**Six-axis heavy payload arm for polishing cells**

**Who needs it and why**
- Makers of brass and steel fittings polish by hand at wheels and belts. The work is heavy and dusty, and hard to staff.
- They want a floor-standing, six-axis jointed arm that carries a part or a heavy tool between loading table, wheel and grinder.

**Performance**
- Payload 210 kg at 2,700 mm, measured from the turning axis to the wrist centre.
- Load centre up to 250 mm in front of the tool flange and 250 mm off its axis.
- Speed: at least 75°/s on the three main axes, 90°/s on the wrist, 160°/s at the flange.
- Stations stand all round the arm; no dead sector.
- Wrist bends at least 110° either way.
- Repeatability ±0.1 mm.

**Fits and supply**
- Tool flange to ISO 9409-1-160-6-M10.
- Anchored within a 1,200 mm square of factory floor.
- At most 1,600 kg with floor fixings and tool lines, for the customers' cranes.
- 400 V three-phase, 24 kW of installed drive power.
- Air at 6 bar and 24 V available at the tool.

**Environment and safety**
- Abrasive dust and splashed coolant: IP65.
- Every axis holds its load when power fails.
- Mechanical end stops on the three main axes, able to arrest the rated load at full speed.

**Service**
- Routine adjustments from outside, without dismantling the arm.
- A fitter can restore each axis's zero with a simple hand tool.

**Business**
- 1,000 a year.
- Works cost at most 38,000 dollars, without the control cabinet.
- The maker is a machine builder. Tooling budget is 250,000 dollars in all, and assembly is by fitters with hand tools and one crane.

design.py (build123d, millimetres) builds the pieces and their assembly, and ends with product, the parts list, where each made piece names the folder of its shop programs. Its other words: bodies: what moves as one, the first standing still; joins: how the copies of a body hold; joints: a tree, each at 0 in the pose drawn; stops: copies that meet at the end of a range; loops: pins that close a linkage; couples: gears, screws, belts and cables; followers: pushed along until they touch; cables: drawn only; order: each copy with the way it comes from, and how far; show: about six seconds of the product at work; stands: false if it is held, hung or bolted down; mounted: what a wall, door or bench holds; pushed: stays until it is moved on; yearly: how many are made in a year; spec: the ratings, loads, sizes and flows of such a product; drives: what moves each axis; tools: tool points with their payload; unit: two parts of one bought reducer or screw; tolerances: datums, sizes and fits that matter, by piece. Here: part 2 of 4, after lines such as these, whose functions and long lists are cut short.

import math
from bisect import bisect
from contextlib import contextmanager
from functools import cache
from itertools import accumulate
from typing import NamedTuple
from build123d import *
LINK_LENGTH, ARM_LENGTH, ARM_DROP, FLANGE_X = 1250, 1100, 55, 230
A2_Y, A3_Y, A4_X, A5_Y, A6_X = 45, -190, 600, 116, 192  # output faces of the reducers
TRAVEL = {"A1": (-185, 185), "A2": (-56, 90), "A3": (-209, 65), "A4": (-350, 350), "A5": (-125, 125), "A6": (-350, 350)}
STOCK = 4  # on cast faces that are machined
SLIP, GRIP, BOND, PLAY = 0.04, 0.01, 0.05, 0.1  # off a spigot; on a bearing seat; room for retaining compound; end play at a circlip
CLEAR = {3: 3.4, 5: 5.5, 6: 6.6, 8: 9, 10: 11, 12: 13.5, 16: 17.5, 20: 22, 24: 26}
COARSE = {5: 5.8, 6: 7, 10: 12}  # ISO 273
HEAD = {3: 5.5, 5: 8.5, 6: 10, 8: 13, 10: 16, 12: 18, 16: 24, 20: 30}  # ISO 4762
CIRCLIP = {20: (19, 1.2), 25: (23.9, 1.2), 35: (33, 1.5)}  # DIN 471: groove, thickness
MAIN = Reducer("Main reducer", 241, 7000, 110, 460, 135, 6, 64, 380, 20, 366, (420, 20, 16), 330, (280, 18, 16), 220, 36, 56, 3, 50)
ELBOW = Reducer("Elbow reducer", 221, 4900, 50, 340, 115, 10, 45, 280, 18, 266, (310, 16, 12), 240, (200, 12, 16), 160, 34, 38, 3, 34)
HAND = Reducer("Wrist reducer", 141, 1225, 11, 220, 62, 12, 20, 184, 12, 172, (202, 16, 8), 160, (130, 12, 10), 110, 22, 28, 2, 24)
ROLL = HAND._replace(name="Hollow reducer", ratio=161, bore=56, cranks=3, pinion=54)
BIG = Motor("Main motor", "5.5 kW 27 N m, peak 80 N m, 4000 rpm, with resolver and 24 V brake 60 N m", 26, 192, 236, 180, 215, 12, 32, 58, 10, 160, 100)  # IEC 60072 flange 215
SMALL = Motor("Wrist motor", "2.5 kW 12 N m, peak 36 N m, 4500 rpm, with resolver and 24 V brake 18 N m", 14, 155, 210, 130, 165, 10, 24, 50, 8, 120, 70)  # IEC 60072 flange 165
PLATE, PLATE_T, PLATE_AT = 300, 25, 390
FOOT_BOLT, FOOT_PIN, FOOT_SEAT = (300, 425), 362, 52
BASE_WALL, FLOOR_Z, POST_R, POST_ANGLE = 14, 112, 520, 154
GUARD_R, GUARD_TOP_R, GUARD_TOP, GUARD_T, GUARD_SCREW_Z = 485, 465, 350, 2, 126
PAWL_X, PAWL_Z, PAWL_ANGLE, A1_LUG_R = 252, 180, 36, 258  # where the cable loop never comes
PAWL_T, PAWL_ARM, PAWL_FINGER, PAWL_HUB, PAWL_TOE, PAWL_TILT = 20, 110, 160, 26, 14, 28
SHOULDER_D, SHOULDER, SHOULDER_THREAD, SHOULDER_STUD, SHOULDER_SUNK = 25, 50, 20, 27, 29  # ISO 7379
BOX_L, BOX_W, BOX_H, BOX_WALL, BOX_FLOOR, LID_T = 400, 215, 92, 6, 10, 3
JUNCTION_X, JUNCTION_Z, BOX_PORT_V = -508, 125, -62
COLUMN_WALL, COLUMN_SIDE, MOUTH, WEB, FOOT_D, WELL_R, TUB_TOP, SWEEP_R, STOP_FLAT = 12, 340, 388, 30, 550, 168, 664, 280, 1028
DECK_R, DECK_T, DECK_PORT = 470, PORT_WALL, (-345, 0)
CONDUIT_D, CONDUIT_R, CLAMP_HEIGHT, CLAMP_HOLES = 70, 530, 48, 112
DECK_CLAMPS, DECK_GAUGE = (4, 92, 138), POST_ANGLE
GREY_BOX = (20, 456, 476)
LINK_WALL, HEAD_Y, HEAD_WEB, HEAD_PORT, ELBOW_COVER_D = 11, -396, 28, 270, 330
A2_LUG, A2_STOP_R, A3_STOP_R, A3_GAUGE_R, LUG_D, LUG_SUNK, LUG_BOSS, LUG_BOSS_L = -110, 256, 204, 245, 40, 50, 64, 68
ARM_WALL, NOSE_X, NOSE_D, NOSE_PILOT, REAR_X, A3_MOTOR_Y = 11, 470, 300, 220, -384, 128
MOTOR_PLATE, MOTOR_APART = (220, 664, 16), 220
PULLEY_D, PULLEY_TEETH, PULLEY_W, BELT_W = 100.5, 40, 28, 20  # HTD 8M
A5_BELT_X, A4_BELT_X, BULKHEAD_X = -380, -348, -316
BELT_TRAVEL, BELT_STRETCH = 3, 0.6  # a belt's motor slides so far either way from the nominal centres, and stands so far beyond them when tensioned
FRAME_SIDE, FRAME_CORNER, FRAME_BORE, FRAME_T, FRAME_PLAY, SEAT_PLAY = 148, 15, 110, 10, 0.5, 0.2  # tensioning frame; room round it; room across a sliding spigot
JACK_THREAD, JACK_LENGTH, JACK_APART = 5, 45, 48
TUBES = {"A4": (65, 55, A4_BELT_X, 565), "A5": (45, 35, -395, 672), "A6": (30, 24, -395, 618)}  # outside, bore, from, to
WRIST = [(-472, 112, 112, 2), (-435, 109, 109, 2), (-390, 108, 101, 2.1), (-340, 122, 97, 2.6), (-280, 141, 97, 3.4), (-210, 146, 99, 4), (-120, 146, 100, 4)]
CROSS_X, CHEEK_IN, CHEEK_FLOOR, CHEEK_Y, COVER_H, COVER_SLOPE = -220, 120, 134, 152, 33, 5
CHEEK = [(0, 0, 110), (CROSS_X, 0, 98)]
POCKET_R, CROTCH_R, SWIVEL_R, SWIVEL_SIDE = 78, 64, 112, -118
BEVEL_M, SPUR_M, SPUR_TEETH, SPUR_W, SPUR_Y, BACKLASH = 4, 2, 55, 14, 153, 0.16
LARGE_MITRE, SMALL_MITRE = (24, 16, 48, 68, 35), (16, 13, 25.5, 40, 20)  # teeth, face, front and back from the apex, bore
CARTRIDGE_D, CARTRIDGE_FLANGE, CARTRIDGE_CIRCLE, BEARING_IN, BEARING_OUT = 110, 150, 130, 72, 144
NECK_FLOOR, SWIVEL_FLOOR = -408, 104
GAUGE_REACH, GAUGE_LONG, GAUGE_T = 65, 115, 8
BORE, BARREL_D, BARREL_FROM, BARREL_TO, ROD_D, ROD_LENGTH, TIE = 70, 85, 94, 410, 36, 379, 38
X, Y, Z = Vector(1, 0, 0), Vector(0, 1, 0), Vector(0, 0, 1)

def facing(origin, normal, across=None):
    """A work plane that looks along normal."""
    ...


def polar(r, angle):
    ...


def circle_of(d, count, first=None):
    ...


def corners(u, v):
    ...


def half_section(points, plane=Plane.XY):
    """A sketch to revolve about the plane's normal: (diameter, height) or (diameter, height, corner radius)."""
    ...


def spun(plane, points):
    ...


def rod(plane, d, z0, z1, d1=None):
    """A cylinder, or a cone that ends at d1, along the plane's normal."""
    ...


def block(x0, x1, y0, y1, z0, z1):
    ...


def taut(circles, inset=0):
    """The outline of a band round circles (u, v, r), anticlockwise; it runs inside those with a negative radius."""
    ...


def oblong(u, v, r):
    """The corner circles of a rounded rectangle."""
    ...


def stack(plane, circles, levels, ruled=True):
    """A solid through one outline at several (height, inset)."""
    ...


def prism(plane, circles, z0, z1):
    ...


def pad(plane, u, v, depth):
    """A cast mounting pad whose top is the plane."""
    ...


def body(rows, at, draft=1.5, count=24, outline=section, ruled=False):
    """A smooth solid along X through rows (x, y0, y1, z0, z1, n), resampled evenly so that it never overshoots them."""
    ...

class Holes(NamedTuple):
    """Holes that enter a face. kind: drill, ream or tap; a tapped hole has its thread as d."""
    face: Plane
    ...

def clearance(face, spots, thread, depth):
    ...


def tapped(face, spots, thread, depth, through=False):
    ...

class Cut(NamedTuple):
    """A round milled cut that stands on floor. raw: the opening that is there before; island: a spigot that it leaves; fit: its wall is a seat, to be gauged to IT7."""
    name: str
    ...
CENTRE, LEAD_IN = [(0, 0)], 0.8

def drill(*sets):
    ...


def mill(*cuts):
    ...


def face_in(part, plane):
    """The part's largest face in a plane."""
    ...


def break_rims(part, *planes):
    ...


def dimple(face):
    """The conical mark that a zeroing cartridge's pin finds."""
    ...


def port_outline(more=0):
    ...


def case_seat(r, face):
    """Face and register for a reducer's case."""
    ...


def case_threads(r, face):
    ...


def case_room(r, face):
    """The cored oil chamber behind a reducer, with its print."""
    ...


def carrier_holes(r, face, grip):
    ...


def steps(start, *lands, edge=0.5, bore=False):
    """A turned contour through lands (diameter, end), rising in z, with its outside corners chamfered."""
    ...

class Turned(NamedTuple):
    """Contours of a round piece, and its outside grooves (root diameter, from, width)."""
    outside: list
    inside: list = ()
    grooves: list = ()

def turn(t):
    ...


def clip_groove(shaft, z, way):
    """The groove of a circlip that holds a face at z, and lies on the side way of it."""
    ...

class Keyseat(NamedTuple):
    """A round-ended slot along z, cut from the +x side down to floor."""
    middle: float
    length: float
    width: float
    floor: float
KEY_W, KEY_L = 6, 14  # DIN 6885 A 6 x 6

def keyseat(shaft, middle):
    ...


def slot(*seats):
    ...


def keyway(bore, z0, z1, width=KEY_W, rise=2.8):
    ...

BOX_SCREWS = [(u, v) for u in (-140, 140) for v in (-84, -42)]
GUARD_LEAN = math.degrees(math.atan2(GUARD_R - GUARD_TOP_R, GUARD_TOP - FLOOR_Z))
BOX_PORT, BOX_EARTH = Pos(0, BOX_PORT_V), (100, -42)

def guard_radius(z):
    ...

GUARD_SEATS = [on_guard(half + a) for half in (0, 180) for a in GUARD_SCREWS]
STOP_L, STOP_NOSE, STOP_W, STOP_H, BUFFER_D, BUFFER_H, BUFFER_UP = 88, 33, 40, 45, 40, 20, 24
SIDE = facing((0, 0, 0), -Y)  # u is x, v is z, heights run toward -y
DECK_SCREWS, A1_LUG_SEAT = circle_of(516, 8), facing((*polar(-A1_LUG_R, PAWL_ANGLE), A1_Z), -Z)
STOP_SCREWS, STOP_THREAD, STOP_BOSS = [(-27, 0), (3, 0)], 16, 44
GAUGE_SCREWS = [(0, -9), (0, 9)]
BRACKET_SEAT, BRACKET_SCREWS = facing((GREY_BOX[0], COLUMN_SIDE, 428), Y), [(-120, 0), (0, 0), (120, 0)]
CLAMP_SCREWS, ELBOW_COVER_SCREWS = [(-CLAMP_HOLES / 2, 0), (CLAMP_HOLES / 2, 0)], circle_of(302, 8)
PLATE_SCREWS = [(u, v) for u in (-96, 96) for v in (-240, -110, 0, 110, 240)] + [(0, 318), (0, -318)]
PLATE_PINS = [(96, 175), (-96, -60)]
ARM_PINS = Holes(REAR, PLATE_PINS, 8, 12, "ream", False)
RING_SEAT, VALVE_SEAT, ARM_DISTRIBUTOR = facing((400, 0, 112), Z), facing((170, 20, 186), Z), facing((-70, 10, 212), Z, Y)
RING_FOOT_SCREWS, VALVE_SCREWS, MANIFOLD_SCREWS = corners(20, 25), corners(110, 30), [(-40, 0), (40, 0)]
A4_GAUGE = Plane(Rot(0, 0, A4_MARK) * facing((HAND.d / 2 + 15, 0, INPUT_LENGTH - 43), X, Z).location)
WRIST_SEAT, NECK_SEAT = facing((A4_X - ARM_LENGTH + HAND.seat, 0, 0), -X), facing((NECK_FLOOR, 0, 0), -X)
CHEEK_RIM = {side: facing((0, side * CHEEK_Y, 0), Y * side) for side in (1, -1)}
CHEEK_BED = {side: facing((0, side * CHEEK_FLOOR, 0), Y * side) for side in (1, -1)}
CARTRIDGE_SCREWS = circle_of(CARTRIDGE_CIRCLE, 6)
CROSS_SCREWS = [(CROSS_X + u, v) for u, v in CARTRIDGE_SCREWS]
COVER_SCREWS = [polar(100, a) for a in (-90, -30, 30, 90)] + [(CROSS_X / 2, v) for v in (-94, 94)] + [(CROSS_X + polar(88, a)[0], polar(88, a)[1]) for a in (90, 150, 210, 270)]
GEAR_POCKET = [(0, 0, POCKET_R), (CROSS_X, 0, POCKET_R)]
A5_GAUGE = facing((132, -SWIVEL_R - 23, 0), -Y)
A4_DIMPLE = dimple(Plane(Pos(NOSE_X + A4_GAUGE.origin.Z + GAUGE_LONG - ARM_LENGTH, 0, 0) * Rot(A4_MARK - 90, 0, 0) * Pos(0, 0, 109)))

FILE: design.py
WRIST_PLUGS = [tapped(facing((-300, 0, side * 100), Z * side), CENTRE, 16, 22, True) for side in (1, -1)]
A5_BUFFERS = [tapped(Plane(Rot(roll, 0, 0) * Pos(CROSS_X, 0, 0) * Rot(0, TRAVEL["A5"][1], 0) * Pos(30, 0, CROTCH_R + 3 - BUFFER_H)), CENTRE, 10, 16) for roll in (0, 180)]
CHEEK_BACK = Cut("carrier face", facing((0, A5_Y, 0), -Y), 176, STOCK - 0.5)
WRIST_CUTS = [
    *case_seat(HAND, WRIST_SEAT), Cut("cartridge face", NECK_SEAT, 156, 26, raw=100), Cut("cartridge seat", NECK_SEAT.offset(-24), CARTRIDGE_D, 24, raw=102, fit=True),
    *[Cut("cartridge seats", bed.offset(-23), CARTRIDGE_D, 23, raw=102, fit=True, spots=[(0, 0), (CROSS_X, 0)]) for bed in CHEEK_BED.values()],
]
WRIST_HOLES = [
    case_threads(HAND, WRIST_SEAT), tapped(NECK_SEAT, CARTRIDGE_SCREWS, 8, 14),
    *[h for side in (1, -1) for h in (tapped(CHEEK_RIM[side], COVER_SCREWS, 6, 12), tapped(CHEEK_BED[side], CROSS_SCREWS, 8, 14))],
    carrier_holes(HAND, CHEEK_BED[1], CHEEK_FLOOR - A5_Y), tapped(CHEEK_BED[-1], CARTRIDGE_SCREWS, 8, CHEEK_FLOOR - CHEEK_IN, True),
    *[Holes(bed, [(CROSS_X / 2, 0)], 20, CHEEK_FLOOR - CHEEK_IN, "ream") for bed in CHEEK_BED.values()],
    tapped(A5_GAUGE, CENTRE, 16, SWIVEL_R + 23 - CHEEK_IN, True),
]


def wrist_shell(wall=0):
    return body([(x, wall - w, w - wall, wall - h, h - wall, n) for x, w, h, n in WRIST], Plane.XY, draft=1, count=16)


def crotch(wall=0):
    """The gap in which the swivel housing swings."""
    (dx, dz), r = polar(1, TRAVEL["A5"][1]), CROTCH_R - wall
    with BuildSketch() as gap:
        with BuildLine():
            touch = (CROSS_X + r * dz, -r * dx)
            far = (touch[0] + 130 * dx, touch[1] + 130 * dz)
            ThreePointArc(touch, (CROSS_X + r, 0), (touch[0], -touch[1]))
            Polyline(touch, far, (170, far[1]), (170, -far[1]), (far[0], -far[1]), (touch[0], -touch[1]))
        make_face()
    half = CHEEK_IN + 10 * wall
    return Solid.extrude(SIDE.offset(-half) * gap.face(), -Y * 2 * half)


@cache
def wrist_skin():
    with BuildPart() as skin:
        add(wrist_shell())
        for rim in CHEEK_RIM.values():
            add(stack(rim, CHEEK, [(-80, 14), (-40, -2), (STOCK, 0)]))
        add(prism(A5_GAUGE, [(11, 12, 7), (-36, 0, 30), (11, -12, 7)], -30, 0))
        add([rod(plug.face, 44, -10, 0, 34) for plug in WRIST_PLUGS])
    return skin.part


@cache
def wrist_rooms():
    with BuildPart() as gap:
        add(crotch())
        add(rod(CHEEK_BACK.floor, 168, -8, STOCK - 1, 164), mode=Mode.SUBTRACT)
        add([rod(bed.shift_origin(bed.origin + X * CROSS_X), 148, -22, 0, 156) for bed in CHEEK_BED.values()], mode=Mode.SUBTRACT)
        add([rod(SIDE, 102, -200, 200), *[rod(seat.face, BUFFER_D + 4, 0, BUFFER_H, BUFFER_D + 8) for seat in A5_BUFFERS]])
    with BuildPart() as room:
        add(wrist_shell(12))
        add(block(NECK_FLOOR + 22, -130, -CHEEK_FLOOR + 24, CHEEK_FLOOR - 24, -150, 150), mode=Mode.INTERSECT)
        add(crotch(8), mode=Mode.SUBTRACT)
        add([rod(plug.face, 34, -22, 0, 40) for plug in WRIST_PLUGS], mode=Mode.SUBTRACT)
        add([rod(facing((CROSS_X, 0, 0), Y), 102, -200, 200), rod(NECK_SEAT, 102, -40, 30)])
        add([spun(seat.face, [(0, -27), (20, -27), (24, -7), (56, -7), (60, 16), (0, 16)]) for seat in A5_BUFFERS], mode=Mode.SUBTRACT)
        add([case_room(HAND, WRIST_SEAT), rod(NECK_SEAT, 152, 3, 30)])
        add([stack(bed, GEAR_POCKET, [(3, 3), (50, 2)]) for bed in CHEEK_BED.values()])
    return [gap.part, room.part]


def make_wrist_body():
    with BuildPart() as wrist:
        add(wrist_skin())
        for room in wrist_rooms():
            add(room, mode=Mode.SUBTRACT)
        for side in (1, -1):
            add(prism(CHEEK_RIM[side], [(u, v, r + 6) for u, v, r in CHEEK], 0, STOCK + 1), mode=Mode.SUBTRACT)
            add(prism(CHEEK_BED[side], GEAR_POCKET, 0, 30), mode=Mode.SUBTRACT)
        mill(*WRIST_CUTS, CHEEK_BACK)
        drill(*WRIST_HOLES, *WRIST_PLUGS, *A5_BUFFERS, A4_DIMPLE)
    return wrist.part


COVER_SEAT = facing((0, 0, 10), Z)
COVER_CUTS, COVER_HOLES = [Cut("screw seats", COVER_SEAT, 13, 3, spots=COVER_SCREWS)], [Holes(facing((0, 0, 0), -Z), COVER_SCREWS, COARSE[6], 10)]


def dome(circles, blends, height):
    """A crown over two circles that rises toward the A5 axis; blends: how far it rounds in over each."""
    outlines, (out0, rise0) = [], polar(1, 6)
    for out, rise in (polar(1, angle) for angle in range(6, 91, 14)):
        share = (rise - rise0) / (1 - rise0)
        at = Pos(CROSS_X, 0, (height + STOCK) * share - STOCK) * Rot(0, -COVER_SLOPE * share, 0)
        outlines.append(at * taut([(u - CROSS_X, v, r - blend * (out0 - out)) for (u, v, r), blend in zip(circles, blends)]))
    return Solid.make_loft(outlines)


@cache
def cover_skin():
    with BuildPart() as skin:
        add(dome(CHEEK, (46, 24), COVER_H))
        for u, v in COVER_SCREWS:
            outward = Vector(u - min(max(u, CROSS_X), 0), v)
            add(stack(facing((u, v, 0), Z, outward), [(0, 0, 8.5), (30, 0, 18)], [(COVER_SEAT.origin.Z + 2, 0), (70, -3)]), mode=Mode.SUBTRACT)
    return skin.part


@cache
def cover_rooms():
    pocket = [(u, v, r - 24) for u, v, r in CHEEK]
    return [dome(pocket, (30, 14), COVER_H - 8) + stack(Plane.XY, pocket, [(-30, 1), (-STOCK, 0)])]


def make_cheek_cover():
    with BuildPart() as cover:
        add(cover_skin())
        add(cover_rooms(), mode=Mode.SUBTRACT)
        split(bisect_by=Plane.XY)
        mill(*COVER_CUTS)
        drill(*COVER_HOLES)
    return cover.part


SWIVEL_SEAT, SWIVEL_NOSE = facing((0, A5_Y - HAND.seat, 0), Y), facing((A6_X - HAND.seat, 0, 0), X)
SWIVEL_FREE, SWIVEL_BED = facing((0, SWIVEL_SIDE, 0), -Y), facing((SWIVEL_FLOOR, 0, 0), X)
BUSH_SCREWS, SWIVEL_SEAL, SWIVEL_BORE = circle_of(100, 4), 12, 34
A6_MARK, A5_DIMPLE = 45, dimple(facing((A5_GAUGE.origin.X, -SWIVEL_R, 0), -Y))
A6_GAUGE = Plane(Rot(A6_MARK, 0, 0) * Pos(142, 0, SWIVEL_R + 3))
SWIVEL_PLUGS = [tapped(facing((0, -10, side * (SWIVEL_R + 1)), Z * side), CENTRE, 16, 24, True) for side in (1, -1)]
A4_GAUGE_HOLES, A6_GAUGE_HOLES = tapped(A4_GAUGE, GAUGE_SCREWS, 6, 10), tapped(A6_GAUGE, GAUGE_SCREWS, 6, 10)
SWIVEL_CUTS = [
    Cut("reducer face", SWIVEL_SEAT, HAND.d + 8, 30, raw=HAND.tail), case_seat(HAND, SWIVEL_SEAT)[1], *case_seat(HAND, SWIVEL_NOSE),
    Cut("bush face", SWIVEL_BED, 122, STOCK, raw=70), Cut("bush seat", SWIVEL_BED.offset(-26), 80, 26, raw=72, fit=True),
    Cut("bearing face", SWIVEL_FREE, 180, STOCK + 1, raw=108), Cut("bearing seat", SWIVEL_FREE.offset(-SWIVEL_BORE), 125 - 2 * GRIP, SWIVEL_BORE, raw=112, fit=True),
]
SWIVEL_HOLES = [case_threads(HAND, SWIVEL_SEAT), case_threads(HAND, SWIVEL_NOSE), tapped(SWIVEL_BED, BUSH_SCREWS, 6, 14), A5_DIMPLE]


@cache
def swivel_skin():
    d, across = 2 * SWIVEL_R, facing((0, 0, 0), Y)
    with BuildPart() as skin:
        add(spun(across, [(0, SWIVEL_SIDE - STOCK), (150, SWIVEL_SIDE - STOCK), (d - 4, -84, 40), (d, SWIVEL_SEAT.origin.Y + STOCK), (0, SWIVEL_SEAT.origin.Y + STOCK)]))
        add(spun(facing((0, 0, 0), X), [(0, 0), (170, 0), (d, 112, 60), (d, SWIVEL_NOSE.origin.X + STOCK), (0, SWIVEL_NOSE.origin.X + STOCK)]))
        add([pad(A6_GAUGE, 24, 36, 8), *[rod(plug.face, 44, -10, 0, 34) for plug in SWIVEL_PLUGS]])
    return skin.part


@cache
def swivel_rooms():
    with BuildPart() as room:
        add(spun(facing((0, 0, 0), Y), [(0, -160), (112, -160), (112, -80), (190, -70, 20), (194, 41, 14), (0, 41)]))
        add(block(SWIVEL_FLOOR - 24, 120, -100, 100, -100, 100), mode=Mode.SUBTRACT)
        add([rod(plug.face, 34, -24, 0, 40) for plug in SWIVEL_PLUGS], mode=Mode.SUBTRACT)
        add(spun(SWIVEL_BED, [(0, -40), (72, -40), (72, 3), (164, 3, 8), (168, 24), (0, 24)]))
        add(case_room(HAND, SWIVEL_NOSE))
    return [room.part, case_room(HAND, SWIVEL_SEAT)]


def make_swivel_housing():
    with BuildPart() as swivel:
        add(swivel_skin())
        add(swivel_rooms(), mode=Mode.SUBTRACT)
        mill(*SWIVEL_CUTS)
        drill(*SWIVEL_HOLES, *SWIVEL_PLUGS, A6_GAUGE_HOLES)
    return swivel.part


# ================================================================== plates, guard and boxes
def cut_plate(circles, thickness):
    extrude(Face(taut(circles)), thickness, dir=Z)


def pierce(spots, d, thickness):
    drill(Holes(Plane.XY.offset(thickness), spots, d, thickness))


PLATE_OUTLINE, PLATE_TOP = oblong(PLATE, PLATE, 8), Plane.XY.offset(PLATE_T)
ANCHORS = [(118, 118), (-118, 122), (122, -118)]
PLATE_HOLES = [tapped(PLATE_TOP, [(u - PLATE_AT, v - PLATE_AT) for u, v in (FOOT_BOLT, FOOT_BOLT[::-1])], 24, PLATE_T, True),
               Holes(PLATE_TOP, [(FOOT_PIN - PLATE_AT,) * 2], 20, PLATE_T, "ream")]


def make_floor_plate():
    with BuildPart() as plate:
        cut_plate(PLATE_OUTLINE, PLATE_T)
        pierce(ANCHORS, CLEAR[20], PLATE_T)
        drill(*PLATE_HOLES)
    return plate.part


GUARD_HOLES = [Holes(seat.offset(1), CENTRE, 8, GUARD_T + 2) for seat in GUARD_SEATS[:4]]
GUARD_GAP = 0.15  # degrees at each end


def make_cable_guard():
    dr, dz = polar(GUARD_T, GUARD_LEAN)
    low = FLOOR_Z + 0.5
    with BuildPart() as guard:
        wall = [(2 * guard_radius(low), low), (2 * GUARD_TOP_R, GUARD_TOP), (2 * (GUARD_TOP_R - dr), GUARD_TOP - dz), (2 * (guard_radius(low) - dr), low - dz)]
        revolve(half_section(wall, Plane.XY.rotated((0, 0, GUARD_GAP))), Axis.Z, 180 - 2 * GUARD_GAP)
        drill(*GUARD_HOLES)
    return guard.part


BOARD, BOARD_AT, SPACER_H = (160, 100, 1.6), (-70, 34), 10
BOARD_SCREWS, BOARD_INLET, RESOLVER_SOCKETS = [*corners(75, 45), (0, -30), (75, -14)], (72, 0), [(23 * (k - 2.5), -40) for k in range(6)]
BOX_BOSSES, BOX_BOSS_D, BOX_BOSS_H, BOX_BOSS_STOCK = [*BOX_SCREWS, BOX_EARTH], 16, 1, 2  # spot-faced and left bare under the screws and the earth lug
BOX_RIM, BOX_BED, BOX_SEAT = (Plane.XY.offset(z) for z in (BOX_H, BOX_FLOOR, BOX_FLOOR + BOX_BOSS_H))
BOX_CUTS = [Cut("screw seats", BOX_SEAT, BOX_BOSS_D + 4, BOX_BOSS_STOCK + 1, spots=BOX_BOSSES)]
BOX_OUTLINE, LID_SCREWS = oblong(BOX_L, BOX_W, 12), corners(BOX_L / 2 - 10, BOX_W / 2 - 10)
BOX_HOLES = [tapped(BOX_RIM, LID_SCREWS, 6, 12), clearance(BOX_SEAT, BOX_BOSSES, 6, BOX_FLOOR + BOX_BOSS_H),
             tapped(BOX_BED, [(BOARD_AT[0] + u, BOARD_AT[1] + v) for u, v in BOARD_SCREWS], 3, 6)]


@cache
def box_skin():
    return stack(Plane.XY, BOX_OUTLINE, [(0, 2.5), (BOX_H, 0)])


@cache
def box_rooms():
    with BuildPart() as room:
        add(stack(Plane.XY, BOX_OUTLINE, [(BOX_FLOOR, BOX_WALL + 2.5), (BOX_H, BOX_WALL), (BOX_H + 25, BOX_WALL + 1)]))
        add([rod(Plane((*spot, 0)), 24, 0, BOX_H + 30, 20) for spot in LID_SCREWS], mode=Mode.SUBTRACT)
        add([rod(Plane((*spot, BOX_FLOOR)), BOX_BOSS_D + 2, -1, BOX_BOSS_H + BOX_BOSS_STOCK, BOX_BOSS_D - 2) for spot in BOX_BOSSES], mode=Mode.SUBTRACT)
        add(stack(Plane(BOX_PORT), port_outline(), [(-20, 1), (0, 0), (BOX_FLOOR + 2, 0)]))
    return [room.part]


def make_box():
    with BuildPart() as box:
        add(box_skin())
        add(box_rooms(), mode=Mode.SUBTRACT)
        mill(*BOX_CUTS)
        drill(*BOX_HOLES)
    return box.part


def make_box_lid():
    with BuildPart() as lid:
        cut_plate(BOX_OUTLINE, LID_T)
        pierce(LID_SCREWS, CLEAR[6], LID_T)
    return lid.part


# Cut-outs and screw pattern of size 24 B heavy-duty connectors: motors, data, tool supply.
SOCKETS, SOCKET_CUTOUT, SOCKET_SCREWS = (155, 85, 15), (36, 112), corners(16, 65)
SOCKET_HOLES = tapped(Plane.XY.offset(6), [(at + u, v) for at in SOCKETS for u, v in SOCKET_SCREWS], 5, 6, True)


def make_connector_plate():
    thickness = SOCKET_HOLES.depth
    with BuildPart() as plate:
        cut_plate(BOX_OUTLINE, thickness)
        pierce(LID_SCREWS, CLEAR[6], thickness)
        with BuildSketch(), Locations([(at, 0) for at in SOCKETS]):
            RectangleRounded(*SOCKET_CUTOUT, 3)
        extrude(amount=thickness, mode=Mode.SUBTRACT)
        drill(SOCKET_HOLES)
    return plate.part


DECK_BORE, DECK_TAB, DECK_GROMMET = 476, (CONDUIT_R + 70, 60), facing((*DECK_PORT, DECK_T), Z, Y)
DECK_CLAMP_SEATS = [Plane(Rot(0, 0, a) * Pos(CONDUIT_R, 0, DECK_T)) for a in DECK_CLAMPS]
A1_GAUGE = Plane(Rot(0, 0, DECK_GAUGE) * Pos(POST_R - GAUGE_REACH, 0, DECK_T))
DECK_HOLES = [*[tapped(seat, CLAMP_SCREWS, 8, DECK_T, True) for seat in DECK_CLAMP_SEATS], tapped(A1_GAUGE, GAUGE_SCREWS, 6, DECK_T, True)]


def make_deck():
    with BuildPart() as deck:
        with BuildSketch() as outline:
            Circle(DECK_R)
            with Locations([Rot(0, 0, a) for a in DECK_CLAMPS]):
                Rectangle(*DECK_TAB, align=(Align.MIN, Align.CENTER))
            fillet(outline.vertices(), 14)
            Circle(DECK_BORE / 2, mode=Mode.SUBTRACT)
            with Locations(Rot(0, 0, PAWL_ANGLE) * Pos(10 - A1_LUG_R, 0)):
                SlotCenterToCenter(20, LUG_D + 4, mode=Mode.SUBTRACT)
        extrude(amount=DECK_T)
        break_rims(deck, Plane.XY, Plane.XY.offset(DECK_T))
        add(prism(DECK_GROMMET, port_outline(), -DECK_T, 0), mode=Mode.SUBTRACT)
        pierce(DECK_SCREWS, 10, DECK_T)
        drill(*DECK_HOLES)
    return deck.part


def make_elbow_cover():
    with BuildPart() as cover:
        with BuildSketch():
            Circle(ELBOW_COVER_D / 2)
        extrude(amount=LID_T)
        pierce(ELBOW_COVER_SCREWS, CLEAR[6], LID_T)
    return cover.part


class Angle(NamedTuple):
    """A bracket bent once. The foot lies on z = 0 toward +y; the leg's outer face is y = 0. Corners and holes: (x, distance from the heel[, diameter])."""
    width: float
    foot: list
    leg: list
    foot_holes: list
    leg_holes: list
    t: float = 5
    r: float = 6


RING_AT, RING_D, RING_W = (555, -150, 272), 264, 50
RING_SCREWS = [polar(112, 200), polar(112, 232)]
BOX_GLANDS = [(u, BOX_PORT_V) for u in (-22, 22)]
BOX_BRACKET = Angle(340, [(170, 66), (-170, 66)], [(170, 120), (-170, 120)], [(u, GREY_BOX[2] - BRACKET_SEAT.origin.Z, 9) for u, _ in BRACKET_SCREWS],
                    [(u, GREY_BOX[1] - COLUMN_SIDE + v, d) for spots, d in ((BOX_SCREWS, 6.6), (BOX_GLANDS, 16.5)) for u, v in spots], t=4)
RING_BRACKET = Angle(66, [(33, 198), (-33, 198)], [(33, 46), (112, 66), (56, 146), (-33, 60)], [(u, v - RING_AT[1] + 8, 9) for u, v in RING_FOOT_SCREWS],
                     [(RING_AT[0] - RING_SEAT.origin.X + u, RING_AT[2] - RING_SEAT.origin.Z + v, 9) for u, v in RING_SCREWS], t=8, r=10)


def bent(a):
    heel, half = a.r + a.t, a.width / 2
    with BuildPart() as bracket:
        for plane, outline, holes, way in ((Plane.XY, a.foot, a.foot_holes, 1), (Plane.XZ, a.leg, a.leg_holes, -1)):
            with BuildSketch(plane) as flange:
                Polygon((-half, heel), (half, heel), *outline, align=None)
                fillet(flange.vertices().filter_by(lambda v: v.Y > heel + 1), 8)
                for u, v, d in holes:
                    with Locations((u, v)):
                        Circle(d / 2, mode=Mode.SUBTRACT)
            extrude(amount=way * a.t)
        with BuildSketch(Plane.YZ):
            with Locations((heel, heel)):
                Circle(heel)
                Circle(a.r, mode=Mode.SUBTRACT)
            Rectangle(heel, heel, align=Align.MIN, mode=Mode.INTERSECT)
        extrude(amount=half, both=True)
    return bracket.part


def make_box_bracket():
    return bent(BOX_BRACKET)


def make_ring_bracket():
    return bent(RING_BRACKET)


GUIDE_RING = Turned([(RING_D - 16, 0), (RING_D, 8), (RING_D, RING_W - 14), (RING_D - 8, RING_W - 4), (RING_D - 26, RING_W)],
                    [(92, 0), (74, 9), (74, 16), (100, 22), (180, 28), (204, 36), (216, RING_W)])
RING_HOLES = tapped(facing((0, 0, 0), -Z), RING_SCREWS, 8, 24)


def make_guide_ring():
    with BuildPart() as ring:
        turn(GUIDE_RING)
        drill(RING_HOLES)
    return ring.part


def gauge_holes(reach):
    return [clearance(Plane.XY.offset(GAUGE_T), GAUGE_SCREWS, 6, GAUGE_T), tapped(Plane.XY.offset(GAUGE_T), [(reach, 0)], 16, GAUGE_T, True)]


def gauge_bracket(reach):
    with BuildPart() as bracket:
        cut_plate([(reach, 0, 17), (0, 9, 10), (0, -9, 10)], GAUGE_T)
        drill(*gauge_holes(reach))
    return bracket.part


def make_zeroing_bracket():
    return gauge_bracket(GAUGE_REACH)


def make_long_zeroing_bracket():
    return gauge_bracket(GAUGE_LONG)


def pin_holes(spots, d):
    """Blind, from the underside, so that the pins are shut in."""
    return Holes(facing((0, 0, 0), -Z), [(u, -v) for u, v in spots], d, 10, "ream", False)


PLATE_BACK = Plane.XY.offset(MOTOR_PLATE[2])
BELT_CENTRES, MOTOR_SCREWS = MOTOR_APART + BELT_STRETCH, circle_of(SMALL.circle, 4)
WRIST_MOTORS = {"A4": BELT_CENTRES, "A6": 0, "A5": -BELT_CENTRES}
A6_MOTOR_SEAT = Cut("A6 motor seat", Plane.XY, SMALL.spigot, MOTOR_PLATE[2], raw=SMALL.spigot - 3, fit=True)
# Each outer motor is screwed through slots to a tensioning frame, which lies in a pocket in the plate's underside.
# Two jack screws in the plate's end draw the frame outward until the belt is tight, and keep it in its pocket when the motor is off
BELT_SEATS, JACKS = [(0, MOTOR_APART), (0, -MOTOR_APART)], [(-JACK_APART / 2, 0), (JACK_APART / 2, 0)]
POCKET_FLOOR = facing((0, 0, FRAME_T + FRAME_PLAY), -Z)
PLATE_ENDS = [facing((0, way * MOTOR_PLATE[1] / 2, FRAME_PLAY + FRAME_T / 2), Y * way) for way in (1, -1)]


def slideway(width, corner):
    """Width, length and corner radius of an opening in which something of that width slides with a belt's motor."""
    return width, width + 2 * BELT_TRAVEL, corner


SEAT_SLOT, SCREW_SLOT = (slideway(width, width / 2) for width in (SMALL.spigot + SEAT_PLAY, CLEAR[SMALL.thread]))
FRAME_POCKET = slideway(FRAME_SIDE + 2 * FRAME_PLAY, FRAME_CORNER + FRAME_PLAY)
MOTOR_PLATE_PINS = pin_holes(PLATE_PINS, ARM_PINS.d)
BELT_PLUGS = [tapped(PLATE_BACK, [(-54, way * MOTOR_APART / 2)], 16, MOTOR_PLATE[2], True) for way in (1, -1)]  # between the motors, over the back of a belt, which is plucked here
MOTOR_PLATE_HOLES = [clearance(PLATE_BACK, PLATE_SCREWS, 8, MOTOR_PLATE[2]), MOTOR_PLATE_PINS, *BELT_PLUGS, tapped(PLATE_BACK, MOTOR_SCREWS, SMALL.thread, MOTOR_PLATE[2], True),
                     *[Holes(end, JACKS, COARSE[JACK_THREAD], (MOTOR_PLATE[1] - FRAME_POCKET[1]) / 2 - MOTOR_APART) for end in PLATE_ENDS]]
FRAME_HOLES = [tapped(Plane.XY.offset(FRAME_T), MOTOR_SCREWS, SMALL.thread, FRAME_T, True), tapped(facing((0, FRAME_SIDE / 2, FRAME_T / 2), Y), JACKS, JACK_THREAD, 12)]


def make_motor_plate():
    with BuildPart() as plate:
        cut_plate(oblong(*MOTOR_PLATE[:2], 70), MOTOR_PLATE[2])
        with BuildSketch(), Locations(BELT_SEATS):
            SlotOverall(SEAT_SLOT[1], SEAT_SLOT[0], 90)
        extrude(amount=MOTOR_PLATE[2], mode=Mode.SUBTRACT)
        chamfer([edge for seat in face_in(plate, PLATE_BACK).inner_wires() for edge in seat.edges()], LEAD_IN)
        with BuildSketch(), Locations(BELT_SEATS), Locations(MOTOR_SCREWS):
            SlotOverall(SCREW_SLOT[1], SCREW_SLOT[0], 90)
        extrude(amount=MOTOR_PLATE[2], mode=Mode.SUBTRACT)
        with BuildSketch(), Locations(BELT_SEATS):
            RectangleRounded(*FRAME_POCKET)
        extrude(amount=POCKET_FLOOR.origin.Z, mode=Mode.SUBTRACT)
        mill(A6_MOTOR_SEAT)
        drill(*MOTOR_PLATE_HOLES)
    return plate.part


def make_tensioning_frame():
    """It takes a belt motor's four screws; the pulley goes in through its bore."""
    with BuildPart() as frame:
        with BuildSketch():
            RectangleRounded(FRAME_SIDE, FRAME_SIDE, FRAME_CORNER)
            Circle(FRAME_BORE / 2, mode=Mode.SUBTRACT)
        extrude(amount=FRAME_T)
        drill(*FRAME_HOLES)
    return frame.part


def make_resolver_board():
    with BuildPart() as board:
        with BuildSketch():
            Rectangle(*BOARD[:2])
        extrude(amount=BOARD[2])
        pierce(BOARD_SCREWS, 3.2, BOARD[2])
    return board.part


# ================================================================== end stops
STOP_TOP, STOP_END = Plane.XY.offset(STOP_H - STOP_THREAD - 1), facing((STOP_L / 2, 0, BUFFER_UP), X)
STOP_CUTS = [Cut("screw seats", STOP_TOP, 26, STOP_THREAD + 1, spots=STOP_SCREWS)]
STOP_HOLES = [clearance(STOP_TOP, STOP_SCREWS, STOP_THREAD, STOP_TOP.origin.Z), tapped(STOP_END, CENTRE, 10, 16)]
STOP_LUG = Turned(steps(-LUG_SUNK, (LUG_D - BOND, 56), edge=1.5))  # set in its seat with retaining compound
LUG_HOLE = Holes(facing((LUG_D / 2, 0, 30), X), CENTRE, 8, LUG_D)  # for a tommy bar, to twist it in and out


def make_stop_block():
    with BuildPart() as stop:
        Box(STOP_L, STOP_W, STOP_H, align=(Align.CENTER, Align.CENTER, Align.MIN))
        mill(*STOP_CUTS)
        drill(*STOP_HOLES)
    return stop.part


TOE_AT = Vector(PAWL_ARM, PAWL_TOE - PAWL_HUB).rotate(Axis.Z, PAWL_TILT)
PAWL_OUTLINE = [(0, 0, PAWL_HUB), (TOE_AT.X, TOE_AT.Y, PAWL_TOE), (76, 110, -50), (0, PAWL_FINGER, 12), (-76, 110, -50), (-TOE_AT.X, TOE_AT.Y, PAWL_TOE)]
PAWL_HOLE = Holes(Plane.XY.offset(PAWL_T), CENTRE, SHOULDER_D, PAWL_T, "ream")


def make_tilting_stop():
    """The column's lug tips it over onto one of two buffers, so that A1 turns more than once round; a harder blow sets its toe on the anvil."""
    with BuildPart() as pawl:
        cut_plate(PAWL_OUTLINE, PAWL_T)
        drill(PAWL_HOLE)
    return pawl.part


def make_stop_lug():
    with BuildPart() as lug:
        turn(STOP_LUG)
        drill(LUG_HOLE)
    return lug.part


# ================================================================== wrist drive
SPUR_END = SPUR_Y + SPUR_W
SPUR_KEY, SHAFT_END = (BEARING_OUT + SPUR_END) / 2, SPUR_END + 4
LARGE_KEY, SMALL_KEY = (sum(mitre[2:4]) / 2 for mitre in (LARGE_MITRE, SMALL_MITRE))
APEX_X = ARM_LENGTH + CROSS_X
TUBE_STOCK = 0.3  # a side, to grind
DRIVE_KEY = 20  # from a tube's front end to the key of the wrist's shaft
TUBE_SEAT_D, TUBE_SEAT_L = 58, 7  # in the A4 tube's rear end, for the 61809 bearing of the A5 tube


def tube_slots(axis):
    d, bore, start, end = TUBES[axis]
    front = Keyseat(end, 2 * DRIVE_KEY + KEY_L + 1, KEY_W, bore / 2 - 2)
    rear = Keyseat(start, 84.6, SMALL.key, bore / 2 - 2) if axis == "A6" else keyseat(d, {"A4": A4_BELT_X + TUBE_SEAT_L + 4 + KEY_L / 2, "A5": A5_BELT_X + PULLEY_W / 2}[axis])
    return [rear, front]


def tube_sockets(axis):
    """The ends of the bore that are ground to size: diameter, from, to."""
    _, bore, start, end = TUBES[axis]
    return [(bore + BOND, end - 52, end), *{"A4": [(TUBE_SEAT_D + BOND, start, start + TUBE_SEAT_L)], "A5": [], "A6": [(bore + BOND, start, start + 48)]}[axis]]

def drive_tube(axis):
    d, bore, start, end = TUBES[axis]
    with BuildPart() as tube:
        with BuildSketch(Plane.XY.offset(start)):
            Circle((d - BOND) / 2)
            Circle(bore / 2 - TUBE_STOCK, mode=Mode.SUBTRACT)
        extrude(amount=end - start)
        add([rod(Plane.XY, *socket) for socket in tube_sockets(axis)], mode=Mode.SUBTRACT)
        slot(*tube_slots(axis))
    return tube.part


def make_a4_drive_tube():
    return drive_tube("A4")


def make_a5_drive_tube():
    return drive_tube("A5")


def make_a6_drive_tube():
    return drive_tube("A6")


# Shafts and cartridges are measured from the apex of their mitre gears.
NECK_Z = CROSS_X - NECK_FLOOR
STUB_FROM, STUB_TO, BUSH_LIP = 43, 250, 1.5
JOURNAL = [(25 + GRIP, BEARING_OUT), (24.98, SHAFT_END)]
A5_INPUT = Turned(steps(STUB_FROM, (34.98, LARGE_MITRE[3]), (35 + GRIP, NECK_Z + 10), (34.96, STUB_TO)), steps(STUB_FROM, (23, STUB_FROM + 22), (22, STUB_TO - 22), (23, STUB_TO), bore=True),
                  [clip_groove(35, LARGE_MITRE[2], -1), clip_groove(35, NECK_Z + 10, 1)])
A6_INPUT = Turned(steps(18, (19.98, STUB_TO + BUSH_LIP + 0.2), (23.96, 304)), grooves=[clip_groove(20, SMALL_MITRE[2], -1), clip_groove(20, SMALL_MITRE[3], 1)])
A5_CROSS = Turned(steps(STUB_FROM, (34.98, LARGE_MITRE[3]), (40, BEARING_IN - 1), (32, BEARING_IN), *JOURNAL), grooves=[clip_groove(35, LARGE_MITRE[2], -1), clip_groove(25, SPUR_END, 1)])
A6_CROSS = Turned(steps(18, (19.98, SMALL_MITRE[3]), (31, BEARING_IN), *JOURNAL), grooves=[clip_groove(20, SMALL_MITRE[2], -1), clip_groove(25, SPUR_END, 1)])
A5_INPUT_KEYS = [keyseat(35, LARGE_KEY), keyseat(35, APEX_X - TUBES["A5"][3] + DRIVE_KEY)]
A6_INPUT_KEYS = [keyseat(20, SMALL_KEY), keyseat(24, APEX_X - TUBES["A6"][3] + DRIVE_KEY)]
A5_CROSS_KEYS = [keyseat(35, LARGE_KEY), keyseat(25, SPUR_KEY)]
A6_CROSS_KEYS = [keyseat(20, SMALL_KEY), keyseat(25, SPUR_KEY)]
IDLER_POST = Turned(steps(CHEEK_IN + 1, (20.05, CHEEK_FLOOR), (31, SPUR_END - 12), (25 + GRIP, SHAFT_END)), grooves=[clip_groove(25, SPUR_END, 1)])


def shaft(shape, keys=()):
    with BuildPart() as part:
        turn(shape)
        slot(*keys)
    return part.part


def make_a5_input_shaft():
    return shaft(A5_INPUT, A5_INPUT_KEYS)


def make_a6_input_shaft():
    return shaft(A6_INPUT, A6_INPUT_KEYS)


def make_a5_cross_shaft():
    return shaft(A5_CROSS, A5_CROSS_KEYS)


def make_a6_cross_shaft():
    return shaft(A6_CROSS, A6_CROSS_KEYS)


def make_idler_post():
    return shaft(IDLER_POST)


def sleeve(start, lands, bore):
    return Turned(steps(start, *lands, edge=0.8), steps(start, (bore - 2 * GRIP, lands[-1][1]), bore=True))


CARTRIDGE_END = [(CARTRIDGE_D - SLIP, CHEEK_FLOOR), (CARTRIDGE_FLANGE, CHEEK_FLOOR + 8)]
SIDE_CARTRIDGE = sleeve(BEARING_IN + 2, [(79, -SWIVEL_SIDE - SWIVEL_BORE - 2), (80 + GRIP, -SWIVEL_SIDE - SWIVEL_SEAL), (95, CHEEK_IN), *CARTRIDGE_END], 47)
NECK_CARTRIDGE = sleeve(LARGE_MITRE[3] + 2, [(80, NECK_Z - 22), (CARTRIDGE_D - SLIP, NECK_Z), (CARTRIDGE_FLANGE, NECK_Z + 8)], 62)
PILOT_BUSH = sleeve(A5_Y - 6, CARTRIDGE_END, 47)
SWIVEL_BUSH = sleeve(BEARING_IN + 2, [(80 - SLIP, SWIVEL_FLOOR), (116, SWIVEL_FLOOR + 8)], 47)
SIDE_CARTRIDGE_HOLES = clearance(Plane.XY.offset(CHEEK_FLOOR + 8), CARTRIDGE_SCREWS, 8, 8)
NECK_CARTRIDGE_HOLES = clearance(Plane.XY.offset(NECK_Z + 8), CARTRIDGE_SCREWS, 8, 8)
PILOT_BUSH_HOLES = carrier_holes(HAND, Plane.XY.offset(CHEEK_FLOOR + 8), 8)
SWIVEL_BUSH_HOLES = clearance(Plane.XY.offset(SWIVEL_FLOOR + 8), BUSH_SCREWS, 6, 8)


def flanged(shape, *holes, cuts=()):
    with BuildPart() as part:
        turn(shape)
        mill(*cuts)
        drill(*holes)
    return part.part


def make_side_cartridge():
    return flanged(SIDE_CARTRIDGE, SIDE_CARTRIDGE_HOLES)


def make_neck_cartridge():
    return flanged(NECK_CARTRIDGE, NECK_CARTRIDGE_HOLES)


def make_pilot_bush():
    return flanged(PILOT_BUSH, PILOT_BUSH_HOLES)


def make_swivel_bush():
    return flanged(SWIVEL_BUSH, SWIVEL_BUSH_HOLES)


def gap_angle(r, module, teeth):
    """Half the angle of a gap between 20 degree involute teeth, at radius r, in radians."""
    pitch, pressure = module * teeth / 2, math.radians(20)
    roll = math.acos(min(1, pitch * math.cos(pressure) / r))
    return (math.pi * module / 2 + BACKLASH) / (2 * pitch) + math.tan(roll) - roll - math.tan(pressure) + pressure


SPUR_TIP, SPUR_ROOT = SPUR_M * (SPUR_TEETH + 2), SPUR_M * (SPUR_TEETH - 2.5)
SPUR_BLANK = Turned(steps(BEARING_OUT, (34, SPUR_Y), (SPUR_TIP, SPUR_END)), steps(BEARING_OUT, (25, SPUR_END), bore=True))
IDLER_BLANK = Turned(steps(SPUR_Y, (SPUR_TIP, SPUR_END)), steps(SPUR_Y, (42, SPUR_END - 12), (47 - 3 * GRIP, SPUR_END), bore=True))


def spur_gaps():
    radii = [SPUR_ROOT / 2 + k * (SPUR_TIP + 1 - SPUR_ROOT) / 8 for k in range(5)]
    flank = [polar(r, math.degrees(gap_angle(r, SPUR_M, SPUR_TEETH))) for r in radii]
    other = [(x, -y) for x, y in flank]
    with BuildSketch() as gap:
        with BuildLine():
            Spline(flank)
            Spline(other)
            Line(flank[0], other[0])
            Line(flank[-1], other[-1])
        make_face()
    return [Pos(0, 0, SPUR_Y) * Rot(0, 0, 360 * (k + 0.5) / SPUR_TEETH) * gap.face() for k in range(SPUR_TEETH)]


def make_spur_gear():
    with BuildPart() as gear:
        turn(SPUR_BLANK)
        extrude(spur_gaps(), SPUR_W, dir=Z, mode=Mode.SUBTRACT)
        keyway(25, BEARING_OUT, SPUR_END)
    return gear.part


def make_idler_gear():
    with BuildPart() as gear:
        turn(IDLER_BLANK)
        extrude(spur_gaps(), SPUR_W, dir=Z, mode=Mode.SUBTRACT)
    return gear.part


ADDENDUM, DEDENDUM = 0.8 * BEVEL_M, BEVEL_M  # stub teeth


def cone_distance(mitre):
    return BEVEL_M * mitre[0] / math.sqrt(2)


def mitre_blank(mitre):
    _, width, front, back, bore = mitre
    far = cone_distance(mitre)
    near, root2 = far - width, math.sqrt(2)
    tip = [(root2 * (far + ADDENDUM) * s, (far - ADDENDUM) * s / root2) for s in (near / far, 1)]
    heel = min(back, round((far + 3 * BEVEL_M) / root2))
    hub = [(48, heel), (48, back - 1), (46, back)] if heel < back else []
    return Turned([*tip, (2 * (far * root2 - heel), heel), *hub], [tip[0], (2 * (near * root2 - front), front), *steps(front, (bore, back), bore=True)[:2], (bore, back)])


def mitre_flank(mitre, count=5, over=0.0):
    """Points up one side of the gap that lies along +x, on the back cone."""
    far, points = cone_distance(mitre), []
    for k in range(count):
        up = -DEDENDUM + (DEDENDUM + ADDENDUM + over) * k / (count - 1)
        turn_by = gap_angle(far + up, BEVEL_M, mitre[0] * math.sqrt(2)) * math.sqrt(2)
        points.append(Vector(*polar((far + up) / math.sqrt(2), math.degrees(turn_by)), (far - up) / math.sqrt(2)))
    return points


def mitre_gear(mitre):
    teeth, width, front, back, bore = mitre
    blank, ends = mitre_blank(mitre), []
    for s in (0.95 - width / cone_distance(mitre), 1.05):
        one = [p * s for p in mitre_flank(mitre, 7, 0.6)]
        other = [Vector(p.X, -p.Y, p.Z) for p in one]
        ends.append([Edge.make_spline(one), Edge.make_line(one[-1], other[-1]), Edge.make_spline(other[::-1]), Edge.make_line(other[0], one[0])])
    sides = [Face.make_surface_from_curves(a, b) for a, b in zip(*ends)]
    gap = Solid(Shell(sides + [Face.make_surface_from_curves(end[0], end[0].mirror(Plane.XZ)) for end in ends]))
    with BuildPart() as gear:
        revolve(half_section([*blank.outside, *blank.inside[:0:-1]]), Axis.Z)
        add([gap.rotate(Axis.Z, 360 * k / teeth) for k in range(teeth)], mode=Mode.SUBTRACT)
        keyway(bore, front - 1, back)
    return gear.part


def make_large_mitre_gear():
    return mitre_gear(LARGE_MITRE)


def make_small_mitre_gear():
    return mitre_gear(SMALL_MITRE)


# ================================================================== tool flange, ISO 9409-1-160-6-M10, and tool adapter
FLANGE_T, ADAPTER_T = FLANGE_X - A6_X, 40
TOOL_SCREWS, TOOL_PIN, CHUCK_SCREWS = circle_of(160, 6, 0), [polar(80, 30)], circle_of(104, 4)
FLANGE_FACE, FLANGE_SINK = Plane.XY.offset(FLANGE_T), Plane.XY.offset(FLANGE_T - 12)
TOOL_FLANGE = Turned(steps(-5, (HAND.pilot - SLIP, 0), (HAND.carrier, 6), (200, FLANGE_T), edge=1))
FLANGE_CUTS = [Cut("centring bore", FLANGE_FACE.offset(-8), 100, 8, fit=True), Cut("screw seats", FLANGE_SINK, 17.5, 12, spots=circle_of(*HAND.carrier_bolts[:2]))]
FLANGE_HOLES = [carrier_holes(HAND, FLANGE_SINK, FLANGE_T - 12), tapped(FLANGE_FACE, TOOL_SCREWS, 10, 18), Holes(FLANGE_FACE, TOOL_PIN, 10, 12, "ream", False)]
A6_DIMPLE = dimple(Plane(Rot(0, 0, 90 + A6_MARK) * facing((100, 0, A6_GAUGE.origin.X + GAUGE_REACH - A6_X), X).location))
TOOL_ADAPTER = Turned(steps(-6, (100 - SLIP, 0), (224, 22), (138, ADAPTER_T), edge=1))
ADAPTER_SINK = Plane.XY.offset(11)
ADAPTER_CUTS = [Cut("screw seats", ADAPTER_SINK, 17.5, 11, spots=TOOL_SCREWS)]
ADAPTER_HOLES = [clearance(ADAPTER_SINK, TOOL_SCREWS, 10, 11), pin_holes(TOOL_PIN, 10), tapped(Plane.XY.offset(ADAPTER_T), CHUCK_SCREWS, 8, 16)]


def make_tool_flange():
    return flanged(TOOL_FLANGE, *FLANGE_HOLES, A6_DIMPLE, cuts=FLANGE_CUTS)


def make_tool_adapter():
    return flanged(TOOL_ADAPTER, *ADAPTER_HOLES, cuts=ADAPTER_CUTS)


# ================================================================== counterbalance; z runs from the column's pivot toward the link arm
# Oil on the rod's side works against two 0.75 l accumulators charged to 50 bar: 54 bar with the link arm upright, 113 bar and 7 kN m with it level.
EYE_SHANK, STUD, STUD_LENGTH, PISTON_L, GASKET_T = 75, 30, 26, 40, 1.5  # the studs are M30 x 2
CAP_TO = BARREL_FROM + 6
GLAND, GLAND_FROM, ACCUMULATOR_AT = (270, 110, 50), BARREL_TO - 6, 112
TIE_RODS = corners(TIE, TIE)
BALANCER_FOOT = Turned(steps(EYE_SHANK - STUD_LENGTH, (STUD, EYE_SHANK), (128, CAP_TO), edge=1.5), grooves=[(27, EYE_SHANK - 4, 4)])
FOOT_CUTS = [Cut("barrel seat", Plane.XY.offset(BARREL_FROM), BARREL_D + 0.1, 6, fit=True)]
FOOT_HOLES = [tapped(Plane.XY.offset(CAP_TO), TIE_RODS, 12, CAP_TO - EYE_SHANK, True), Holes(Plane.XY.offset(BARREL_FROM), [(29, 0)], 4, BARREL_FROM - EYE_SHANK)]  # and a breather
BARREL = Turned(steps(BARREL_FROM, (BARREL_D, BARREL_TO)), steps(BARREL_FROM, (BORE, BARREL_TO), edge=1, bore=True))
PISTON = Turned(steps(0, (BORE - 0.08, PISTON_L), edge=1), grooves=[(BORE - 8.4, 17, 5.8)])
PISTON_THREAD = tapped(Plane.XY.offset(PISTON_L), CENTRE, 24, PISTON_L, True)
PISTON_ROD = Turned(steps(2, (24, PISTON_L), (ROD_D - 0.05, ROD_LENGTH), (STUD, ROD_LENGTH + STUD_LENGTH), edge=1.5), grooves=[(19.6, PISTON_L - 6, 6), (27, ROD_LENGTH, 4)])
GLAND_BACK = facing((0, 0, 0), -Z)
GLAND_ENDS = [facing((side * GLAND[0] / 2, 0, 26), X * side) for side in (1, -1)]
GLAND_CUTS = [Cut("barrel seat", GLAND_BACK.offset(-6 - GASKET_T), BARREL_D + 0.1, 6 + GASKET_T, fit=True), Cut("seal seat", GLAND_BACK.offset(-15), 44, 9 - GASKET_T, fit=True),
              Cut("rod guide", GLAND_BACK.offset(-GLAND[2]), ROD_D, GLAND[2] - 15, fit=True)]
GLAND_HOLES = [clearance(GLAND_BACK, TIE_RODS, 12, GLAND[2]), tapped(GLAND_BACK, [(ACCUMULATOR_AT, 0), (-ACCUMULATOR_AT, 0)], 20, 20)]
GLAND_PORTS = [tapped(end, CENTRE, 12, 10, True) for end in GLAND_ENDS]
GLAND_OILWAYS = [*[Holes(end, CENTRE, 10.3, GLAND[0] / 2 - 29, through=False) for end in GLAND_ENDS], Holes(GLAND_BACK.offset(-6 - GASKET_T), [(30, 0), (-30, 0)], 6, 17)]
BALANCER_PIN = Turned(steps(-34, (39.98, 40), (60 - SLIP, 78), edge=1), steps(-34, (13.5, 65), (20, 78), edge=0.3, bore=True))


def make_balancer_foot():
    return flanged(BALANCER_FOOT, *FOOT_HOLES, cuts=FOOT_CUTS)


def make_balancer_barrel():
    return shaft(BARREL)


def make_piston():
    return flanged(PISTON, PISTON_THREAD)


def make_piston_rod():
    return shaft(PISTON_ROD)


def make_balancer_head():
    with BuildPart() as head:
        Box(*GLAND, align=(Align.CENTER, Align.CENTER, Align.MIN))
        mill(*GLAND_CUTS)
        for holes in (*GLAND_HOLES, *GLAND_OILWAYS, *GLAND_PORTS):
            drill(holes)
    return head.part


def make_balancer_pin():
    return shaft(BALANCER_PIN)


# ================================================================== bought parts
def ring(bore, d, z0, z1):
    with BuildPart() as part:
        revolve(half_section([(bore, z0), (d, z0), (d, z1), (bore, z1)]), Axis.Z)
    return part.part


def round_part(points, socket=None):
    """A bought round part; socket: across flats, from, to."""
    with BuildPart() as part:
        revolve(half_section(points), Axis.Z)
        if socket:
            add(hexagon(*socket), mode=Mode.SUBTRACT)
    return part.part


def hexagon(flats, z0, z1):
    return Solid.extrude(Face(Wire.make_polygon([(*spot, z0) for spot in circle_of(flats / math.cos(math.pi / 6), 6, 0)])), Z * (z1 - z0))


def make_cap_screw(d, length):
    head = HEAD[d]
    return round_part([(0, -length), (d - 1.2, -length), (d, 0.6 - length), (d, 0), (head, 0), (head, 0.9 * d), (0.88 * head, d), (0, d)], (0.8 * d, 0.45 * d, d))


def make_shoulder_screw():
    d, top = SHOULDER_D - 0.05, SHOULDER + 16
    return round_part([(0, -SHOULDER_STUD), (SHOULDER_THREAD, -SHOULDER_STUD), (SHOULDER_THREAD, 0), (d, 0), (d, SHOULDER), (36, SHOULDER), (36, top), (0, top)], (12, top - 10, top))


def make_foot_bolt():
    return round_part([(0, -80), (22.8, -80), (24, -79.4), (24, 0), (0, 0)]) + hexagon(36, 0, 15)


def make_anchor():
    """What stands above the floor of a resin anchor, with its washer and nut."""
    return round_part([(0, -PLATE_T), (20, -PLATE_T), (20, 0), (37, 0), (37, 3), (20, 3), (20, 24), (0, 24)]) + hexagon(30, 3, 19)


def make_nut(d, flats, height):
    return hexagon(flats, 0, height) - rod(Plane.XY, d, 0, height)


def make_spacer():
    return hexagon(5.5, 0, SPACER_H) + rod(Plane.XY, 3, -5, 0) - rod(Plane.XY, 3, 3, SPACER_H)


def make_diamond_pin(d):
    """Pressed in by its shank; its head bears on two narrow lands only, toward y."""
    with BuildPart() as pin:
        revolve(half_section([(0, 0), *steps(0, (d + 2 * GRIP, 10.9), (d - SLIP, 20)), (0, 20)]), Axis.Z)
        with BuildSketch(Plane.XY.offset(11)):
            Circle(d)
            Polygon((0.3 * d, 0), (0, 0.75 * d), (-0.3 * d, 0), (0, -0.75 * d), mode=Mode.SUBTRACT)
        extrude(amount=9, mode=Mode.SUBTRACT)
    return pin.part


def make_rod_seal():
    return round_part([(ROD_D - 1.3, 0), (44, 0), (44, 7), (ROD_D + 0.2, 7), (ROD_D - 1.3, 3)])


def make_key():
    return prism(facing((0, 0, 0), X, Z), [(way * (KEY_L - KEY_W) / 2, 0, KEY_W / 2) for way in (1, -1)], 0, KEY_W)


def make_circlip(d):
    root, t = CIRCLIP[d]
    return rod(Plane.XY, 1.2 * d, 0, t) + block(-d / 2 - 4, 0, -5, 5, 0, t) - [rod(Plane.XY, root, 0, t), block(-d, 0, -1, 1, 0, t)]


BEARINGS = {"6005": (25, 32, 47, 12), "6005 NR": (25, 32, 47, 12), "6007 NR": (35, 43, 62, 14), "6013": (65, 75, 100, 18), "6016": (80, 92, 125, 22), "61809": (45, 48, 58, 7), "61911": (55, 62, 80, 13)}


def ball_row(size, play):
    """The room that a bearing's balls and cage sweep."""
    _, land, d, width = BEARINGS[size]
    low, high = width / 4 - play, 3 * width / 4 + play
    return [(dia + 2 * play, z) for dia, z in ((land, low), (d - 6, low), (d - 6, high), (land, high))]


def make_inner_ring(size):
    bore, land, _, width = BEARINGS[size]
    return round_part([(bore, 0), (land, 0), *ball_row(size, 0), (land, width), (bore, width)])


def make_outer_ring(size):
    _, land, d, width = BEARINGS[size]
    outer = round_part([(d, 0.3), (land + 0.06, 0.3), *ball_row(size, 0.03), (land + 0.06, width - 0.3), (d, width - 0.3)])
    return outer + ring(d - 1, d + 5.7, width - 2, width - 0.9) if "NR" in size else outer


def reducer_levels(r):
    """Heights in a reducer: under the seal, under the front bearing, over the rear bearing, over the rear lip."""
    return -r.neck - 6, -r.pocket - 4, round(-0.82 * r.height), 3 - r.height


def crank_spots(r, turn_by=0):
    return circle_of((r.pilot + r.pinion) / 2 - 1, r.cranks, turn_by)


def case_grip(r):
    """The large cases take their screws' heads in counterbores."""
    return r.flange - (r.case_bolts[2] + 1) * (r.flange > 40)


def make_reducer_case(r):
    seal, front, rear, _ = reducer_levels(r)
    d, count, m = r.case_bolts
    groove, race, back = -r.seat - 3, r.tail - 8, -r.height - 0.5
    with BuildPart() as case:
        revolve(half_section([(r.tail + 4, -r.neck), (r.d - 4, -r.neck), (r.d, -r.neck - 2), (r.d, -r.seat), (r.spigot - SLIP, -r.seat), (r.spigot - SLIP, groove), (r.spigot - 4.8, groove),
                              (r.spigot - 4.8, groove - 4), (r.spigot - SLIP, groove - 4), (r.spigot - SLIP, 1 - r.seat - r.spigot_length), (r.tail, -r.seat - r.spigot_length), (r.tail, back - 3),
                              (r.pinion + 2, back - 3), (r.pinion + 2, back), (race, back), (race, rear), (r.carrier - 2, rear), (r.carrier - 2, front), (race, front), (race, seal), (r.tail + 4, seal)]), Axis.Z)
        drill(clearance(Plane.XY.offset(-r.neck), circle_of(d, count), m, r.flange))
        if sunk := r.flange - case_grip(r):
            drill(Holes(Plane.XY.offset(-r.neck), circle_of(d, count), HEAD[m] + 2, sunk))
    return case.part


def make_reducer_carrier(r):
    seal, front, rear, lip = reducer_levels(r)
    d, count, m = r.carrier_bolts
    race, hub = r.carrier - 8, r.bore + 4
    with BuildPart() as carrier:
        revolve(half_section([(r.pilot, 0), (r.carrier, 0), (r.carrier, seal), (race, seal), (race, front), (hub, front), (hub, rear), (race, rear), (race, lip), (r.carrier, lip),
                              (r.carrier, -r.height), (r.bore, -r.height), (r.bore, -r.pocket), (r.pilot, -r.pocket)]), Axis.Z)
        for spot in crank_spots(r):  # cranks and their spur gears
            add([rod(Plane((*spot, 0)), r.carrier / 10, rear, -9), rod(Plane((*spot, 0)), (r.pilot - r.pinion) / 2 - 2, 2 - r.pocket, -10)])
        add([rod(Plane((*spot, 0)), r.carrier / 7, rear, front) for spot in circle_of(0.7 * r.carrier, r.cranks)])
        drill(tapped(Plane.XY, circle_of(d, count), m, 2 * m - 1, True))
    return carrier.part


def make_reducer_disc(r):
    _, front, rear, _ = reducer_levels(r)
    thickness = (front - rear) / 2 - 1.5
    with BuildPart() as disc:
        add(ring(r.bore + 6, r.carrier - 3, 0, thickness))
        pierce(crank_spots(r), r.carrier / 10, thickness)
        pierce(circle_of(0.7 * r.carrier, r.cranks), r.carrier / 7 + 5, thickness)
    return disc.part


def make_reducer_bearing(r):
    _, _, rear, lip = reducer_levels(r)
    return ring(r.carrier - 7.94, r.tail - 8, 0.03, rear - lip)


def make_reducer_seal(r):
    return ring(r.carrier + 0.06, r.tail + 4, -r.neck - 6, -r.neck)


def motor_key(motor, z0, z1, play=0):
    return block(0, motor.shaft / 2 + 3 + play, -motor.key / 2, motor.key / 2, z0, z1)


# A main pinion slides onto the keyed shaft, and a centre screw at 120 N m draws it against the shaft's end, so that no force goes through the motor's bearings.
SHAFT_THREAD = tapped(facing((0, 0, -BIG.shaft_length), -Z), CENTRE, 12, 28)  # DIN 332 DS M12
CENTRE_SCREWS, CENTRE_ENGAGED, SLEEVE_PLAY = {"Main pinion": 120, "Elbow pinion": 260}, 24, 0.03


def centre_seat(pinion):
    """Where the centre screw's head bears, in the motor's frame."""
    return CENTRE_ENGAGED - BIG.shaft_length - CENTRE_SCREWS[pinion]


# The pinions come with their reducers, finished to these sizes. Their teeth are left out
def pinion_sleeve(lands, seat):
    """A reducer's input pinion on a main motor's shaft, in the motor's frame."""
    m = SHAFT_THREAD.d
    bore = steps(lands[-1][1], (HEAD[m] + 2, seat), (CLEAR[m], -BIG.shaft_length), (BIG.shaft + SLEEVE_PLAY, -6), bore=True)
    with BuildPart() as pinion:
        revolve(half_section([(50, -6), *lands, *bore]), Axis.Z)
        add(motor_key(BIG, -BIG.shaft_length, -6, 0.3), mode=Mode.SUBTRACT)
    return pinion.part


def make_main_pinion():
    return pinion_sleeve([(MAIN.pinion, -WEB - MAIN.height - 3)], centre_seat("Main pinion"))


def make_elbow_pinion():
    end = A3_Y - A3_MOTOR_Y + 9
    return pinion_sleeve([(50, -64), (35, -76), (35, end + 40), (ELBOW.pinion, end + 36), (ELBOW.pinion, end)], centre_seat("Elbow pinion"))


def make_a4_pinion():
    start = TUBES["A4"][3] - 2 * DRIVE_KEY
    hollow = round_part([(47, start + 4), (52, start + 4), (52, start), (54.96, start), (54.96, A4_X - 30), (55 + GRIP, A4_X - 30), (55 + GRIP, A4_X + 8), (ROLL.pinion, A4_X + 9), (ROLL.pinion, A4_X + ROLL.height + 3), (47, A4_X + ROLL.height + 3)])
    return hollow + Pos(25, 0, start + DRIVE_KEY) * make_key()
